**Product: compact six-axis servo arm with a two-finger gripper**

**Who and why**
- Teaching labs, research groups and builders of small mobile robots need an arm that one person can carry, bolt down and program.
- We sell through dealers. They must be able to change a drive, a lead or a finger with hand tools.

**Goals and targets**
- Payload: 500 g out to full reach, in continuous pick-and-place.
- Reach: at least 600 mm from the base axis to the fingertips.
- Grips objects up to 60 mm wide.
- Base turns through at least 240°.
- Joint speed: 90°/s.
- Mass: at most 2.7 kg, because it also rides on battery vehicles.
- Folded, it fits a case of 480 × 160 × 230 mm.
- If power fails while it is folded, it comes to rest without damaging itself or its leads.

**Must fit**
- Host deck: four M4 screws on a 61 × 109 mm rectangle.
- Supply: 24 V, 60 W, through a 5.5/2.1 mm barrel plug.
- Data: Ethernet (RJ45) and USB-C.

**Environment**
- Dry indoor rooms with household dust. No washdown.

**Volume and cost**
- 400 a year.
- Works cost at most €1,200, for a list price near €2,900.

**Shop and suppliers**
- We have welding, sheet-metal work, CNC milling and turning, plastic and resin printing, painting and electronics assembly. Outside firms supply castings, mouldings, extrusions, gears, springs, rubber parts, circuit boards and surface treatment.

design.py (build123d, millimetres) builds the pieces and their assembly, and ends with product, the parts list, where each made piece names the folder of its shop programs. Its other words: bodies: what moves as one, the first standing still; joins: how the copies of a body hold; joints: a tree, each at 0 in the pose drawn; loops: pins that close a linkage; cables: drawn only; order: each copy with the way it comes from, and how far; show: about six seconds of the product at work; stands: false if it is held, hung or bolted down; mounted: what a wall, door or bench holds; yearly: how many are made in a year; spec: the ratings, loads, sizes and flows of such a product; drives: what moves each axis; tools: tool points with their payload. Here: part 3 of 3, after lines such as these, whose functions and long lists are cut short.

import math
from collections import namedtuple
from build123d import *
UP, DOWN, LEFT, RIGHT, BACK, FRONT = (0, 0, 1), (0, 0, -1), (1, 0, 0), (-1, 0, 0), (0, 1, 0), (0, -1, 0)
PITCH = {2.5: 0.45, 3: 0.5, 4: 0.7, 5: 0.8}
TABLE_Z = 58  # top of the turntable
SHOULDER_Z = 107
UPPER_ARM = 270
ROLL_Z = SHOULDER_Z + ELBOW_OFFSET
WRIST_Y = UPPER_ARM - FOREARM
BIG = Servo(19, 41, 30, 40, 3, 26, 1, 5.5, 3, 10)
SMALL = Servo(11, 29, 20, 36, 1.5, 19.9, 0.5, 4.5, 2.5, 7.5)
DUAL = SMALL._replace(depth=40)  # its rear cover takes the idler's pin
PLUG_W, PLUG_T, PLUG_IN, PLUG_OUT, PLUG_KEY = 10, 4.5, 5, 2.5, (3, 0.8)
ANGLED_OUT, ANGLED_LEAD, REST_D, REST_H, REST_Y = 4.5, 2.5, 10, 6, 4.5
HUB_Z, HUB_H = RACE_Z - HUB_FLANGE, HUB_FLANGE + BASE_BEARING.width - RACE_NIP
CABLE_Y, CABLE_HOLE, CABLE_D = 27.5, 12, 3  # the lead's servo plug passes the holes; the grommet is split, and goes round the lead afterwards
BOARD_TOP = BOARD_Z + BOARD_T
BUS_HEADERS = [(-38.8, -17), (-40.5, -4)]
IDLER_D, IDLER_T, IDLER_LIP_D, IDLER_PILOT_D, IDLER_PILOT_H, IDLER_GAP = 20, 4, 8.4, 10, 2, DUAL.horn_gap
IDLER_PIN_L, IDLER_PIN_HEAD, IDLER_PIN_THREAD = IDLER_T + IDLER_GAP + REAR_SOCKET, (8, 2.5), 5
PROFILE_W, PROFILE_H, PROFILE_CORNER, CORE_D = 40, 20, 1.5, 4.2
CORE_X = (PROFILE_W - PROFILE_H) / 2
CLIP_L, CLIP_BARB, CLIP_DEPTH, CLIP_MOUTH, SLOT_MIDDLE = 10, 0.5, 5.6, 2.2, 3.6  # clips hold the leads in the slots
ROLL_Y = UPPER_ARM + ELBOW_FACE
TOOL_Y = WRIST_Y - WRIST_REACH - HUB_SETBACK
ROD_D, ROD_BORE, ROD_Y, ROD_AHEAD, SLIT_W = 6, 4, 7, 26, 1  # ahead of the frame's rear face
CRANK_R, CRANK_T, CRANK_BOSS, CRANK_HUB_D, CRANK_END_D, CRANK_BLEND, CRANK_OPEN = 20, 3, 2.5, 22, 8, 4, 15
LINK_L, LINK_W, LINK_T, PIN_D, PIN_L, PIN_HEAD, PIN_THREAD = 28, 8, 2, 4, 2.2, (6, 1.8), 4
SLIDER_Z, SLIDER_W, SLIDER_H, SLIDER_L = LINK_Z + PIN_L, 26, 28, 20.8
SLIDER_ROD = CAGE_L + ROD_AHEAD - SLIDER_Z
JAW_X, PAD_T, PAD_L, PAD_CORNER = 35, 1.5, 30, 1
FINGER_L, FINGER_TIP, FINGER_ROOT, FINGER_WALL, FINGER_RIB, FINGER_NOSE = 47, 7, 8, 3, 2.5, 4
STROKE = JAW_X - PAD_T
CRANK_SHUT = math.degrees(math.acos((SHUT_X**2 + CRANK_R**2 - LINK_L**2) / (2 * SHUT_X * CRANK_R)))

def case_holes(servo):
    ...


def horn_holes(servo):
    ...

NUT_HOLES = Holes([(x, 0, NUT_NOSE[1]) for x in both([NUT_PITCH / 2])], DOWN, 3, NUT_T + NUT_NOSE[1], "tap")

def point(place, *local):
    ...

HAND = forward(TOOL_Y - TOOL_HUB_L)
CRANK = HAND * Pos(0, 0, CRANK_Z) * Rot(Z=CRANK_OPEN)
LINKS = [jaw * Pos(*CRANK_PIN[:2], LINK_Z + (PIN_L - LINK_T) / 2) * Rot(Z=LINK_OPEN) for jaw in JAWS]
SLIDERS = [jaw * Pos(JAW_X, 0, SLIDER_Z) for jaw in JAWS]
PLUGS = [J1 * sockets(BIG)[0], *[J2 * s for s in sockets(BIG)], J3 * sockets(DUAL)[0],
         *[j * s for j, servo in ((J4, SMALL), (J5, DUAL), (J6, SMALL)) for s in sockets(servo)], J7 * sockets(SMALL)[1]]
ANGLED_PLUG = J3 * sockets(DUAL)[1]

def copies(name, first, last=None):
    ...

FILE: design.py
def threads(*groups):
    return [{"male": False, "d": h.d, "pitch": PITCH[h.d], "from": list(p), "to": list(Vector(p) + h.depth * Vector(h.way))} for h in groups for p in h.at]


def made(folder, material="aluminium 6061-T6", finish="#1b1c1f anodised"):
    return {"folder": folder, "material": material, "finish": finish}


def unit(name, grams, finish, material, *groups):
    return {"bought": name, "grams": grams, "finish": finish, "material": material, **({"threads": threads(*groups)} if groups else {})}


def screw(name, finish="blackened steel"):
    return {"bought": name, "finish": finish}


def shoulder_screw(name, grams, d, shoulder, length):
    thread = {"male": True, "d": d, "pitch": PITCH[d], "from": [0, 0, -shoulder], "to": [0, 0, -shoulder - length]}
    return {**unit(name, grams, "blackened steel", "alloy steel 42CrMo4"), "threads": [thread]}


def pressed(parts, host):
    return [[part, host, "press"] for part in parts]


def hinge(name, on, moves, at, axis, span=None, **words):
    return {"name": name, "type": "hinge", "on": on, "moves": moves, "at": list(at), "axis": list(axis), **({"range": span} if span else {}), **words}


def put(parts, way, travel=20):
    return {"put": parts, "from": list(way), "travel": travel}


def group(name, *steps):
    return {"group": name, "steps": list(steps)}


def lead(*stations):
    return {"d": CABLE_D, "finish": "black rubber", "through": [[body, list(at), list(way)] for body, at, way in stations]}


def leaving(body, n):
    """A lead starts in the back of plug n."""
    return body, point(PLUGS[n - 1], 0, 0, PLUG_OUT), Vector(point(PLUGS[n - 1], 0, 0, 1)) - PLUGS[n - 1].position


def entering(body, n):
    body, at, way = leaving(body, n)
    return body, at, -way


def servo_pair(name, n):
    return [f"{name}-{n}", f"{name} horn-{n}"]


def rings(name, n):
    return [f"{name} bearing inner ring-{n}", f"{name} bearing outer ring-{n}"]


def clamp_steps(end):
    """The top and bottom plates of a profile's end, with their screws."""
    return [step for k, way in ((2 * end + 1, UP), (2 * end + 2, DOWN)) for step in (put([f"Clamp plate-{k}"], way), put(copies("Clamp screw", 4 * k - 3, 4 * k), way))]


def side_steps(end, plate, ways):
    """The two side plates that hold a pitch servo on a profile's end."""
    return [step for k, way in enumerate(ways) for step in (
        put([f"Side plate-{plate + k}"], way), put(copies("Side screw", 4 * end + 2 * k + 1, 4 * end + 2 * k + 2) + copies("Servo screw", 3 * (plate + k) - 2, 3 * (plate + k)), way))]


def idler_steps(n, inward, mouth_way, screws):
    """An idler, with its bearing pressed in, comes between the cheeks and is screwed to one of them."""
    path = [list(2 * IDLER_PILOT_H * Vector(inward)), list(40 * Vector(mouth_way))]
    return [group(f"idler {n}", {"put": [f"Idler-{n}"]}, put(rings("Idler", n), inward)), {"put": [f"@idler {n}"], "path": path}, put(screws, -Vector(inward))]


def pitch_steps(n, horn_side, dowels, screws):
    """The pin finds a pitch joint's axis and the dowels its zero; then the screws draw the cheek onto the horn."""
    return [put([f"Idler pin-{n}"], -Vector(horn_side)), put(dowels, horn_side), put(screws, horn_side)]


def roll_servo_steps(n, first_screw):
    return [put(servo_pair("Small servo", n), BACK, 50), put(copies("Servo screw", first_screw, first_screw + 2), FRONT)]


def jaw_steps(n, way):
    return group(f"jaw {n}", {"put": [f"Slider-{n}"]}, put(copies("Slider bush", 4 * n - 3, 4 * n - 2), -Vector(way)), put(copies("Slider bush", 4 * n - 1, 4 * n), way),
                 put([f"Link-{n}"], BACK), put([f"Link pin-{n + 2}"], BACK))


def finger_steps(n, way):
    return [group(f"finger {n}", {"put": [f"Finger-{n}"]}, put([f"Finger pad-{n}"], -Vector(way))), put([f"@finger {n}"], FRONT), put(copies("Finger screw", 2 * n - 1, 2 * n), FRONT, 60)]


LARGE_NAME = "bus servo 24 V, 60 x 30 x 40, brushless motor, steel spur gears 254:1, magnetic absolute encoder, 3.3 N m rated, 10 N m stall"
PITCH_NAME = "bus servo 24 V, 40 x 20 x 40 with idler socket, brushless motor, steel spur gears 345:1, magnetic absolute encoder, 1.7 N m rated, 5 N m stall"
SMALL_NAME = "bus servo 24 V, 40 x 20 x 36, brushless motor, steel spur gears 345:1, magnetic absolute encoder, 1.7 N m rated, 5 N m stall"
BASE_BEARING_NAME, ROLL_BEARING_NAME, IDLER_BEARING_NAME = "crossed roller bearing RAU7005 70x81x5", "ball bearing 6705-2RS 25x32x4", "ball bearing MR106-ZZ 6x10x3"
NOSE_BEARING_NAME = "ball bearing 6703-2RS 17x23x4"
CASE, NYLON, ALLOY, RACE = "#202124 paint", "#26272a plastic", "aluminium 6061-T6", "bearing steel 100Cr6"
GRIP = round(CRANK_SHUT - CRANK_OPEN, 1)
SLOT_X = SLOT_MIDDLE - PROFILE_W / 2  # a lead lies in the side slot of the upper arm
UNDER_Z = ROLL_Z - PROFILE_H / 2 + SLOT_MIDDLE  # and in the bottom slot of the forearm
WRIST_SOCKET_Y, GRIP_SOCKET_Y = [point(place, 0, 0, 0)[1] for place in PLUGS[-2:]]
UNFOLDED = {"elbow": 90}  # the wrist rests over the shoulder, and must be lifted off it before it turns

product = {
    "name": "Six-axis servo robot arm with parallel gripper",
    "yearly": 400,
    "pieces": {
        "Base plate": made("base_plate"), "Servo mount": made("servo_mount", "stainless spring steel 301", "stainless steel"),
        "Drum": made("drum"), "Bearing retainer": made("bearing_retainer", "aluminium 5052-H32"),
        "Turntable hub": made("turntable_hub"), "Turntable": made("turntable"), "Stop bar": made("stop_bar"),
        "Controller board": made("controller_board", "FR4", "green plastic"),
        "Shoulder bracket": made("shoulder_bracket"), "Idler pedestal": made("idler_pedestal"), "Idler": made("idler"), "Shoulder fork": made("shoulder_fork"),
        "Upper arm profile": made("upper_arm_profile", "aluminium 6063-T6"), "Forearm profile": made("forearm_profile", "aluminium 6063-T6"),
        "Side plate": made("side_plate", "aluminium 5052-H32"), "Clamp plate": made("clamp_plate", "aluminium 5052-H32"),
        "Elbow bracket": made("elbow_bracket"), "Wrist bracket": made("wrist_bracket"),
        "Roll housing": made("roll_housing"), "Roll spindle": made("roll_spindle"), "Forearm hub": made("forearm_hub"),
        "Bearing carrier": made("bearing_carrier"), "Tool hub": made("tool_hub"),
        "Gripper cage": made("gripper_cage", "PA12", NYLON), "Honeycomb frame": made("honeycomb_frame", "PA12", NYLON), "Finger": made("finger", "PA12", NYLON),
        "Crank": made("crank"), "Link": made("link", "stainless steel 304", "blackened steel"), "Slider": made("slider"),
        "Finger pad": made("finger_pad", "rubber NBR", "black rubber"),
        "Large servo": unit(LARGE_NAME, 170, CASE, ALLOY, *case_holes(BIG)), "Large servo horn": unit(LARGE_NAME, 10, "aluminium", ALLOY, horn_holes(BIG)),
        "Pitch servo": unit(PITCH_NAME, 72, CASE, ALLOY, *case_holes(DUAL)), "Pitch servo horn": unit(PITCH_NAME, 5, "aluminium", ALLOY, horn_holes(DUAL)),
        "Small servo": unit(SMALL_NAME, 68, CASE, ALLOY, *case_holes(SMALL)), "Small servo horn": unit(SMALL_NAME, 5, "aluminium", ALLOY, horn_holes(SMALL)),
        "Base bearing inner ring": unit(BASE_BEARING_NAME, 18, "steel", RACE), "Base bearing outer ring": unit(BASE_BEARING_NAME, 26, "steel", RACE),
        "Roll bearing inner ring": unit(ROLL_BEARING_NAME, 2.8, "steel", RACE), "Roll bearing outer ring": unit(ROLL_BEARING_NAME, 4.4, "steel", RACE),
        "Nose bearing inner ring": unit(NOSE_BEARING_NAME, 1.5, "steel", RACE), "Nose bearing outer ring": unit(NOSE_BEARING_NAME, 2.5, "steel", RACE),
        "Idler bearing inner ring": unit(IDLER_BEARING_NAME, 0.3, "steel", RACE), "Idler bearing outer ring": unit(IDLER_BEARING_NAME, 0.5, "steel", RACE),
        "Idler pin": shoulder_screw("hardened hex socket shoulder screw M4, ground shoulder 6 g6 x 7", 2.9, 4, IDLER_PIN_L, IDLER_PIN_THREAD),
        "Dowel": {"bought": "ISO2338 3x10"}, "Base horn dowel": {"bought": "ISO2338 3x8"}, "Servo pilot": {"bought": "ISO2338 6x12"},
        "Horn dowel": {"bought": "ISO2338 2.5x8"}, "Tool dowel": {"bought": "ISO2338 2.5x12"}, "Insert": {"bought": "INSERT M3x5"},
        "Limiter": unit("flanged, knurled brass compression limiter for heat setting, M2.5, 4 x 3", 0.25, "brass", "brass C360"),
        # The bushes run dry, the link pins and the spindle's dowels in grease
        "Guide rod": unit("hardened, ground and chromed hollow linear shaft 6 h6 x 4 x 144", 17.8, "chrome", "hardened shaft steel"),
        "Slider bush": unit("flanged self-lubricating polymer plain bearing 6 x 8 x 6, flange 12 x 1", 0.3, "#26272a plastic", "acetal (POM)"),
        "Spacer": unit("round brass spacer 5 x 2.7 x 4", 0.5, "brass", "brass C360"),
        "Grommet": unit("split sleeve grommet for a 12 mm hole, bore 6, 11.5 long", 1.3, "black rubber", "rubber EPDM"),
        "Bus plug": unit("keyed 3-pin servo bus plug, 2.5 mm pitch, 5 A", 0.4, "black plastic", "PA6"),
        "Angled plug": unit("keyed right-angle 3-pin servo bus plug, 2.5 mm pitch, 5 A", 0.5, "black plastic", "PA6"),
        "Elbow rest": {"bought": "FOOT 10x6", "finish": "black rubber"},
        "Cable clip": unit("push-in cable clip for slot 6, 20 series, for a 3 mm lead", 0.3, "black rubber", "rubber EPDM"),
        "Slot nut": unit("twin T-slot nut M3 for slot 6, 20 series", 2.4, "zinc steel", "mild steel S235", NUT_HOLES),
        # Every screw and pin that goes into metal is set with medium thread lock
        "Drum screw": screw("ISO10642 M3x10"), "Base servo screw": screw("ISO7380 M3x5"), "Base horn screw": screw("ISO7380 M3x6"), "Board screw": screw("ISO4762 M2.5x10"),
        "Retainer screw": screw("ISO7380 M3x6"), "Turntable screw": screw("ISO7380 M4x14"), "Stop bar screw": screw("ISO4762 M2.5x8"),
        "Shoulder screw": screw("ISO7380 M3x8"), "Pedestal screw": screw("ISO4762 M2.5x6"), "Idler screw": screw("ISO4762 M2.5x8"),
        "Profile screw": screw("ISO7380 M5x20"), "Side screw": screw("ISO7380 M3x6"), "Clamp screw": screw("ISO7380 M3x6"),
        "Servo screw": screw("ISO7380 M2.5x6"), "Horn screw": screw("ISO7380 M2.5x6"), "Carrier screw": screw("ISO4762 M2.5x8", "stainless steel"),
        "Housing screw": screw("ISO4762 M2.5x10", "stainless steel"), "Hub screw": screw("ISO10642 M3x10"), "Cage screw": screw("ISO7380 M2.5x14"),
        "Frame screw": screw("ISO4762 M3x10"), "Finger screw": screw("ISO7380 M3x14"), "Rod clamp screw": screw("TAPPING 2.9x16"),
        "Link pin": shoulder_screw("hardened hex socket shoulder screw M3, shoulder 4 x 2.2", 0.8, 3, PIN_L, PIN_THREAD),
    },
    "bodies": {
        "base": ["Base plate-1", "Drum-1"],
        "turntable": ["Turntable-1", "Turntable hub-1", "Large servo horn-1", "Base bearing inner ring-1", "Stop bar-1", "Shoulder bracket-1", "Large servo-2", "Idler pedestal-1",
                      "Idler pin-1", "Idler bearing inner ring-1", "Grommet-1", "Base horn dowel-1", "Servo pilot-1", *copies("Dowel", 1, 2), *copies("Base horn screw", 1, 6),
                      *copies("Turntable screw", 1, 4), *copies("Stop bar screw", 1, 2), *copies("Shoulder screw", 1, 4), *copies("Pedestal screw", 1, 4), *copies("Bus plug", 2, 3)],
        "upper arm": ["Shoulder fork-1", "Large servo horn-2", "Idler-1", "Idler bearing outer ring-1", "Upper arm profile-1", "Pitch servo-1", "Idler pin-2", "Idler bearing inner ring-2",
                      "Bus plug-4", "Angled plug-1", "Elbow rest-1", *copies("Dowel", 3, 4), *copies("Shoulder screw", 5, 8), *copies("Idler screw", 1, 4), *copies("Profile screw", 1, 2),
                      *copies("Side plate", 1, 2), *copies("Clamp plate", 1, 2), *copies("Slot nut", 1, 6), *copies("Side screw", 1, 4), *copies("Clamp screw", 1, 8),
                      *copies("Servo screw", 1, 6), *copies("Cable clip", 1, 2)],
        "elbow": ["Elbow bracket-1", "Pitch servo horn-1", "Idler-2", "Idler bearing outer ring-2", "Small servo-1", "Roll housing-1", "Roll bearing outer ring-1", "Nose bearing outer ring-1",
                  *copies("Horn dowel", 1, 2), *copies("Horn screw", 1, 10), *copies("Servo screw", 13, 15), *copies("Housing screw", 1, 4), *copies("Bus plug", 5, 6)],
        "forearm": ["Forearm hub-1", "Roll spindle-1", "Small servo horn-1", "Roll bearing inner ring-1", "Nose bearing inner ring-1", "Forearm profile-1", "Pitch servo-2", "Idler pin-3",
                    "Idler bearing inner ring-3", *copies("Horn dowel", 7, 9), *copies("Hub screw", 1, 4), *copies("Side plate", 3, 4), *copies("Clamp plate", 3, 6), *copies("Slot nut", 7, 18),
                    *copies("Side screw", 5, 12), *copies("Clamp screw", 9, 24), *copies("Servo screw", 7, 12), *copies("Bus plug", 7, 8), *copies("Cable clip", 3, 4)],
        "wrist": ["Wrist bracket-1", "Pitch servo horn-2", "Idler-3", "Idler bearing outer ring-3", "Small servo-2", "Bearing carrier-1", "Roll bearing outer ring-2",
                  *copies("Horn dowel", 3, 4), *copies("Horn screw", 11, 20), *copies("Servo screw", 16, 18), *copies("Carrier screw", 1, 4), *copies("Bus plug", 9, 10)],
        "hand": ["Gripper cage-1", "Tool hub-1", "Small servo horn-2", "Roll bearing inner ring-2", "Honeycomb frame-1", "Small servo-3", "Bus plug-11", *copies("Tool dowel", 1, 2),
                 *copies("Limiter", 1, 4), *copies("Cage screw", 1, 4), *copies("Insert", 1, 4), *copies("Frame screw", 1, 4), *copies("Servo screw", 19, 21), *copies("Guide rod", 1, 2),
                 *copies("Rod clamp screw", 1, 4)],
        "crank": ["Crank-1", "Small servo horn-3", *copies("Horn dowel", 5, 6), *copies("Horn screw", 21, 24), *copies("Link pin", 1, 2)],
        "left link": ["Link-1"], "right link": ["Link-2"],
        **{f"{side} jaw": [f"Slider-{n}", f"Finger-{n}", f"Finger pad-{n}", f"Link pin-{n + 2}", *copies("Slider bush", 4 * n - 3, 4 * n),
                           *copies("Finger screw", 2 * n - 1, 2 * n)] for n, side in ((1, "left"), (2, "right"))},
    },
    "joins": [
        ["Grommet-1", "Turntable-1", "press"],  # it sits by the squeeze of its rubber, and is drawn squeezed
        *pressed(copies("Dowel", 1, 2), "Turntable-1"), *pressed(copies("Dowel", 3, 4), "Shoulder fork-1"),
        ["Base horn dowel-1", "Turntable hub-1", "press"], ["Servo pilot-1", "Shoulder bracket-1", "press"],
        *pressed(copies("Horn dowel", 1, 2), "Elbow bracket-1"), *pressed(copies("Horn dowel", 3, 4), "Wrist bracket-1"), *pressed(copies("Horn dowel", 5, 6), "Crank-1"),
        *pressed([*copies("Horn dowel", 7, 9), "Roll bearing inner ring-1", "Nose bearing inner ring-1"], "Roll spindle-1"),
        *pressed([*copies("Tool dowel", 1, 2), "Roll bearing inner ring-2"], "Tool hub-1"),
        *[[f"Idler bearing outer ring-{n}", f"Idler-{n}", "press"] for n in (1, 2, 3)],
        *pressed(copies("Insert", 1, 4) + copies("Limiter", 1, 4), "Gripper cage-1"),  # knurled, and set with heat
        *pressed(copies("Slider bush", 1, 4), "Slider-1"), *pressed(copies("Slider bush", 5, 8), "Slider-2"),
        *[[f"Finger pad-{n}", f"Finger-{n}", "glue"] for n in (1, 2)], ["Elbow rest-1", "Pitch servo-1", "glue"],
        *[[f"Guide rod-{n}", "Honeycomb frame-1", "clamp"] for n in (1, 2)],
        *[[f"Cable clip-{n}", "Upper arm profile-1" if n < 3 else "Forearm profile-1", "snap"] for n in (1, 2, 3, 4)],
        # A plug holds by its friction latch, and pulls out by hand
        ["Angled plug-1", "Pitch servo-1", "press"],
        *[[f"Bus plug-{n + 1}", host, "press"] for n, host in enumerate(
            ["Large servo-1", "Large servo-2", "Large servo-2", "Pitch servo-1", *[s for s in ("Small servo-1", "Pitch servo-2", "Small servo-2") for _ in range(2)], "Small servo-3"])],
    ],
    # Ranges count from the folded pose: shoulder and elbow turn 90 degrees each way from their middle.
    # The shoulder has its whole range only once the elbow has lifted the gripper clear of the base.
    "joints": [
        hinge("base yaw", "base", "turntable", (0, 0, TABLE_Z), UP, [-135, 135]),
        hinge("shoulder", "turntable", "upper arm", (0, 0, SHOULDER_Z), LEFT, [0, 180], after={"elbow": 180}),
        hinge("elbow", "upper arm", "elbow", (0, UPPER_ARM, SHOULDER_Z), RIGHT, [0, 180]),
        hinge("forearm roll", "elbow", "forearm", (0, ROLL_Y, ROLL_Z), FRONT, [-135, 135], after=UNFOLDED),
        hinge("wrist pitch", "forearm", "wrist", (0, WRIST_Y, ROLL_Z), LEFT, [-90, 90], after=UNFOLDED),
        hinge("tool roll", "wrist", "hand", (0, TOOL_Y, ROLL_Z), FRONT, [-135, 135], after=UNFOLDED),
        hinge("gripper", "hand", "crank", point(CRANK, 0, 0, 0), FRONT, [0, GRIP]),
        *[hinge(f"{side} link", "crank", f"{side} link", point(place, 0, 0, LINK_T / 2), FRONT) for side, place in zip(("left", "right"), LINKS)],
        *[{"name": f"{side} jaw", "type": "slide", "on": "hand", "moves": f"{side} jaw", "at": point(place, SLIDER_W / 2, ROD_Y, SLIDER_ROD), "axis": list(way), "range": [0, STROKE]}
          for side, place, way in zip(("left", "right"), SLIDERS, (RIGHT, LEFT))],
    ],
    "loops": [{"between": [f"{side} link", f"{side} jaw"], "at": point(place, LINK_L, 0, LINK_T / 2), "axis": list(FRONT)} for side, place in zip(("left", "right"), LINKS)],
    # Rated is what a servo gives for good, peak its stall torque; between the two, its driver watches the winding's heat.
    # With empty jaws a level forearm asks the elbow's rated torque, and the shoulder stays under its own out to 450 from the base's axis.
    # The payload is held for good out to 270, with the forearm within 20 degrees of plumb. Beyond that it is a short, slow lift:
    # stretched out, it asks 7.8 N m of the shoulder and 3.6 N m of the elbow.
    "drives": [
        *[{"joint": joint, "by": servo_pair("Large servo", n), "rated": 3.3, "peak": 10, "speed": 90} for n, joint in ((1, "base yaw"), (2, "shoulder"))],
        *[{"joint": joint, "by": servo_pair(name, n), "rated": 1.7, "peak": 5, "speed": 90} for name, n, joint in (
            ("Pitch servo", 1, "elbow"), ("Small servo", 1, "forearm roll"), ("Pitch servo", 2, "wrist pitch"), ("Small servo", 2, "tool roll"), ("Small servo", 3, "gripper"))],
    ],
    "tools": [{"on": "Honeycomb frame-1", "at": point(HAND, 0, 0, SLIDER_Z + SLIDER_L + FINGER_L - PAD_L / 2), "payload_kg": 0.5}],
    # Supply: 24 V, 2.5 A rated and 5 A at most, at the barrel socket; 5 A fuse, reverse-polarity switch and surge diode on the controller board.
    # Servo rail: 24 V, through a switch that ramps it up in 15 ms, then a 2 A fuse to J1 and a 4 A fuse to the chain.
    # The arm has no brakes, so the rail stays on through a stop command, a time-out or a reset, and each servo holds its last angle.
    # A watchdog restarts a computer that hangs. The computer opens the switch only once the arm is folded.
    # The arm has no stop button of its own: the host's or the bench's emergency stop breaks the 24 V lead, and the arm then sinks.
    # Logic rail: 3.3 V, 1 A from a step-down converter, for the Linux module, its watchdog, the bus buffers and the USB serial port.
    # Each servo holds its own driver and encoder. Three-wire leads (24 V, ground, data; AWG 22 in thin FEP, 1.1 across, in a 3 mm sleeve) join them:
    # board to J1, and board to J2, J3, J4, J5, J6 and the gripper in a chain.
    # At the board the two leads end in plugs for its headers, which are not drawn
    "cables": [
        # A loop in front of the J1 servo lets this lead be plugged while the drum is held over the base plate
        lead(("base", (*BUS_HEADERS[0], BOARD_TOP), UP), ("base", (*BUS_HEADERS[0], 19), UP), ("base", (-34.5, -26, 29), (0.45, -1, 0)), ("base", (-21, -42, 23), (1, -0.5, -0.25)),
             ("base", (0, -47, 20), LEFT), ("base", (10, -46, 30), UP), ("base", (0, -47, 40), RIGHT), ("base", (-17, -44, 37), (-1, 0.35, -0.3)),
             ("base", (-27.5, -32, 32), (0, 1, -0.1)), entering("base", 1)),
        # A service loop in the drum pays out as the turntable turns
        lead(("base", (*BUS_HEADERS[1], BOARD_TOP), UP), ("base", (-40, -2, 26), (0.1, 0.5, 1)), ("base", (-27, 26, 31), (1, 1, 0)), ("base", (8, 41, 29), LEFT),
             ("base", (37, 19, 28), FRONT), ("base", (28, 10, 29), RIGHT), ("base", (19, 19, 30), (-0.3, 1, 0)),
             ("turntable", (0, CABLE_Y, HUB_Z - 1), UP), ("turntable", (0, CABLE_Y, TABLE_Z + 2), UP), ("turntable", (-10, 27, 78), (-0.7, 0, 0.7)), entering("turntable", 2)),
        lead(leaving("turntable", 3), ("turntable", (-18, 40, 71), BACK), ("turntable", (-31, 54, 72), RIGHT), ("turntable", (-45, 40, 77), (-0.1, -1, 0.4)),
             ("upper arm", (-46, 27, 93), UP), ("upper arm", (-44, 42, SHOULDER_Z), (0.3, 1, 0)), ("upper arm", (-25, 76, SHOULDER_Z), (0.5, 0.85, 0)), ("upper arm", (SLOT_X, 98, SHOULDER_Z), BACK), ("upper arm", (SLOT_X, 170, SHOULDER_Z), BACK),
             ("upper arm", (-25, 192, SHOULDER_Z - 0.5), (-0.5, 0.85, -0.1)), ("upper arm", (-26, 217, 92), (0.2, 0.85, -0.4)), ("upper arm", (-16, 241, 90), (0.35, 1, 0.15)),
             ("upper arm", point(ANGLED_PLUG, -PLUG_W / 2, 0, ANGLED_LEAD), BACK)),
        # This lead leaves under the bracket's front, so that the elbow swings away from it
        lead(leaving("upper arm", 4), ("upper arm", (-12, 261, 128.5), FRONT), ("upper arm", (-12, 253, 124), (0, -1, -1)), ("upper arm", (-23, 238, 123), (-1, 0, 0.2)),
             ("elbow", (-35, 252, 129), (0, 1, 0.6)), ("elbow", (-34, 270, 142), (0.2, 1, 0.6)), entering("elbow", 6)),
        # The slack for the forearm's roll lies in a bend under the hub
        lead(leaving("elbow", 5), ("elbow", (28, 267, ROLL_Z - 2), (0.2, -1, -0.3)), ("elbow", (32, 246, 131), (-0.2, -1, -0.6)), ("elbow", (14, 233, 124), (-1, -0.2, 0)),
             ("forearm", (-17, 217, 123), FRONT), ("forearm", (0, 201, 124), (1, -0.6, 0.1)), ("forearm", (CORE_X, 184, 132), (0, -1, 0.6)),
             ("forearm", (CORE_X, 166, UNDER_Z), FRONT), ("forearm", (CORE_X, 138, UNDER_Z), FRONT),
             ("forearm", (CORE_X, 116, 133), (0, -1, -0.5)), ("forearm", (11, 72, 123.5), FRONT), entering("forearm", 8)),
        lead(leaving("forearm", 7), ("forearm", (20, 56, 193), (1, -0.1, 0.1)), ("wrist", (44, 36, 168), (0.1, -0.4, -1)), ("wrist", (28, WRIST_SOCKET_Y, ROLL_Z), RIGHT), entering("wrist", 9)),
        lead(leaving("wrist", 10), ("wrist", (-28, WRIST_SOCKET_Y, ROLL_Z), RIGHT), ("wrist", (-47, 17, 124), (-0.2, -0.3, -1)), ("hand", (-50, -4, 99), FRONT),
             ("hand", (-46, -24, 128), (0.3, -0.2, 1)), ("hand", (-26, GRIP_SOCKET_Y, ROLL_Z), LEFT), entering("hand", 11)),
    ],
    "order": [
        {"put": ["Base plate-1"]}, put(["Servo mount-1"], UP), put(copies("Base servo screw", 5, 8), UP),
        put(copies("Spacer", 1, 4), UP), put(["Controller board-1"], UP, 50), put(copies("Board screw", 1, 4), UP),
        # The drum is built upside down on the bench, where the hub is seen as it enters the bearing
        group("drum", {"put": ["Drum-1"]}, put(rings("Base", 1), DOWN, 60), put(["Bearing retainer-1"], DOWN, 60), put(copies("Retainer screw", 1, 6), DOWN, 60),
              group("base drive", {"put": servo_pair("Large servo", 1)}, put(["Turntable hub-1"], UP), put(["Base horn dowel-1"], UP), put(copies("Base horn screw", 1, 6), UP), put(["Bus plug-1"], RIGHT)),
              put(["@base drive"], DOWN, 70),
              group("turntable", {"put": ["Turntable-1"]}, put(copies("Dowel", 1, 2), UP), put(["Stop bar-1"], UP), put(copies("Stop bar screw", 1, 2), UP)), put(["@turntable"], UP),
              group("shoulder bracket", {"put": ["Shoulder bracket-1"]}, put(["Servo pilot-1"], RIGHT, 60)), put(["@shoulder bracket"], UP), put(copies("Turntable screw", 1, 4), UP, 70)),
        # The arm's lead is threaded up through hub and turntable by its servo plug. The J1 servo is screwed fast last, where its horn has put it
        put(["@drum"], UP, 60), put(copies("Drum screw", 1, 6), DOWN), put(copies("Base servo screw", 1, 4), DOWN), put(["Grommet-1"], UP),
        put(servo_pair("Large servo", 2), RIGHT, 50), put(copies("Shoulder screw", 1, 4), LEFT, 40),
        put(["Idler pedestal-1"], LEFT), put(copies("Pedestal screw", 1, 4), LEFT), put(copies("Bus plug", 2, 3), BACK),
        group("upper arm", {"put": ["Upper arm profile-1"]}, put(["Shoulder fork-1"], FRONT), put(copies("Profile screw", 1, 2), FRONT, 50), *idler_steps(1, RIGHT, FRONT, copies("Idler screw", 1, 4)),
              put(copies("Slot nut", 1, 6), BACK), put(servo_pair("Pitch servo", 1), BACK), *side_steps(0, 1, (RIGHT, LEFT)), *clamp_steps(0),
              put(["Bus plug-4"], UP), put(["Angled plug-1", "Elbow rest-1"], DOWN)),
        put(["@upper arm"], BACK, 40), *pitch_steps(1, RIGHT, copies("Dowel", 3, 4), copies("Shoulder screw", 5, 8)), put(copies("Cable clip", 1, 2), RIGHT),
        group("forearm", {"put": ["Elbow bracket-1"]}, *idler_steps(2, LEFT, DOWN, copies("Horn screw", 7, 10)), *roll_servo_steps(1, 13),
              group("roll housing", {"put": ["Roll housing-1"]},
                    group("spindle", {"put": ["Roll spindle-1"]}, put(rings("Roll", 1), BACK), put(rings("Nose", 1), FRONT), put(copies("Horn dowel", 7, 8), BACK), put(["Horn dowel-9"], FRONT)),
                    put(["@spindle"], BACK, 40)),
              # The horn centres the spindle, and with it the housing, before its screws are tightened
              put(["@roll housing"], FRONT), put(copies("Housing screw", 1, 4), FRONT, 40), put(["Forearm hub-1"], FRONT), put(copies("Hub screw", 1, 4), FRONT, 40),
              group("forearm profile", {"put": ["Forearm profile-1"]}, put(copies("Slot nut", 7, 12), BACK), put(copies("Slot nut", 13, 18), FRONT),
                    put(servo_pair("Pitch servo", 2), FRONT), *side_steps(2, 3, (LEFT, RIGHT)), *clamp_steps(2)),
              put(["@forearm profile"], FRONT, 30), put(copies("Side screw", 5, 6), RIGHT), put(copies("Side screw", 7, 8), LEFT), *clamp_steps(1),
              put(["Bus plug-5"], LEFT), put(["Bus plug-6"], RIGHT), put(["Bus plug-7"], UP), put(["Bus plug-8"], DOWN)),
        {"put": ["@forearm"], "path": [[0, 25, 0], [0, 0, 40]]}, *pitch_steps(2, LEFT, copies("Horn dowel", 1, 2), copies("Horn screw", 1, 6)), put(copies("Cable clip", 3, 4), DOWN, 10),
        group("wrist", {"put": ["Wrist bracket-1"]}, *idler_steps(3, RIGHT, BACK, copies("Horn screw", 17, 20)), *roll_servo_steps(2, 16), put(["Bearing carrier-1"], FRONT),
              group("tool hub", {"put": ["Tool hub-1"]}, put(rings("Roll", 2), BACK), put(copies("Tool dowel", 1, 2), FRONT)), put(["@tool hub"], FRONT), put(copies("Carrier screw", 1, 4), FRONT),
              group("cage", {"put": ["Gripper cage-1"]}, put(copies("Insert", 1, 4), FRONT), put(copies("Limiter", 1, 4), FRONT, 50)), put(["@cage"], FRONT), put(copies("Cage screw", 1, 4), FRONT, 50),
              put(["Bus plug-9"], LEFT), put(["Bus plug-10"], RIGHT)),
        put(["@wrist"], FRONT, 40), *pitch_steps(3, RIGHT, copies("Horn dowel", 3, 4), copies("Horn screw", 11, 16)),
        group("gripper", {"put": ["Honeycomb frame-1"]}, put(servo_pair("Small servo", 3), BACK), put(copies("Servo screw", 19, 21), FRONT),
              group("crank", {"put": ["Crank-1"]}, put(copies("Horn dowel", 5, 6), FRONT)), put(["@crank"], FRONT), put(copies("Horn screw", 21, 24), FRONT),
              jaw_steps(1, LEFT), put(["@jaw 1"], FRONT, 30), jaw_steps(2, RIGHT), put(["@jaw 2"], FRONT, 30), put(copies("Link pin", 1, 2), FRONT),
              put(copies("Guide rod", 1, 2), LEFT, 150), put(copies("Rod clamp screw", 1, 4), FRONT)),
        put(["@gripper"], FRONT, 50), put(copies("Frame screw", 1, 4), FRONT, 40), put(["Bus plug-11"], RIGHT), *finger_steps(1, LEFT), *finger_steps(2, RIGHT),
    ],
    "show": [
        {"move": {"shoulder": 75, "elbow": 70, "wrist pitch": 20}, "seconds": 1.1},
        {"move": {"base yaw": -45, "shoulder": 122, "elbow": 82, "wrist pitch": 50, "tool roll": 45}, "seconds": 1.1},
        {"move": {"gripper": round(0.8 * GRIP)}, "seconds": 0.9},
        {"move": {"base yaw": 10, "shoulder": 90, "elbow": 95, "wrist pitch": 15, "forearm roll": 70, "tool roll": -40}, "seconds": 1.1},
        {"move": {"base yaw": 60, "shoulder": 122, "elbow": 82, "wrist pitch": 50, "forearm roll": 0, "tool roll": -60}, "seconds": 1.1},
        {"move": {"gripper": 0}, "seconds": 0.9},
        {"move": {"base yaw": 0, "shoulder": 0, "elbow": 0, "wrist pitch": 0, "tool roll": 0}, "seconds": 1.5},
    ],
    "stands": False, "mounted": ["Base plate-1"],
    "spec": {"grams": 2370, "volts": 24, "watts": 60},
}
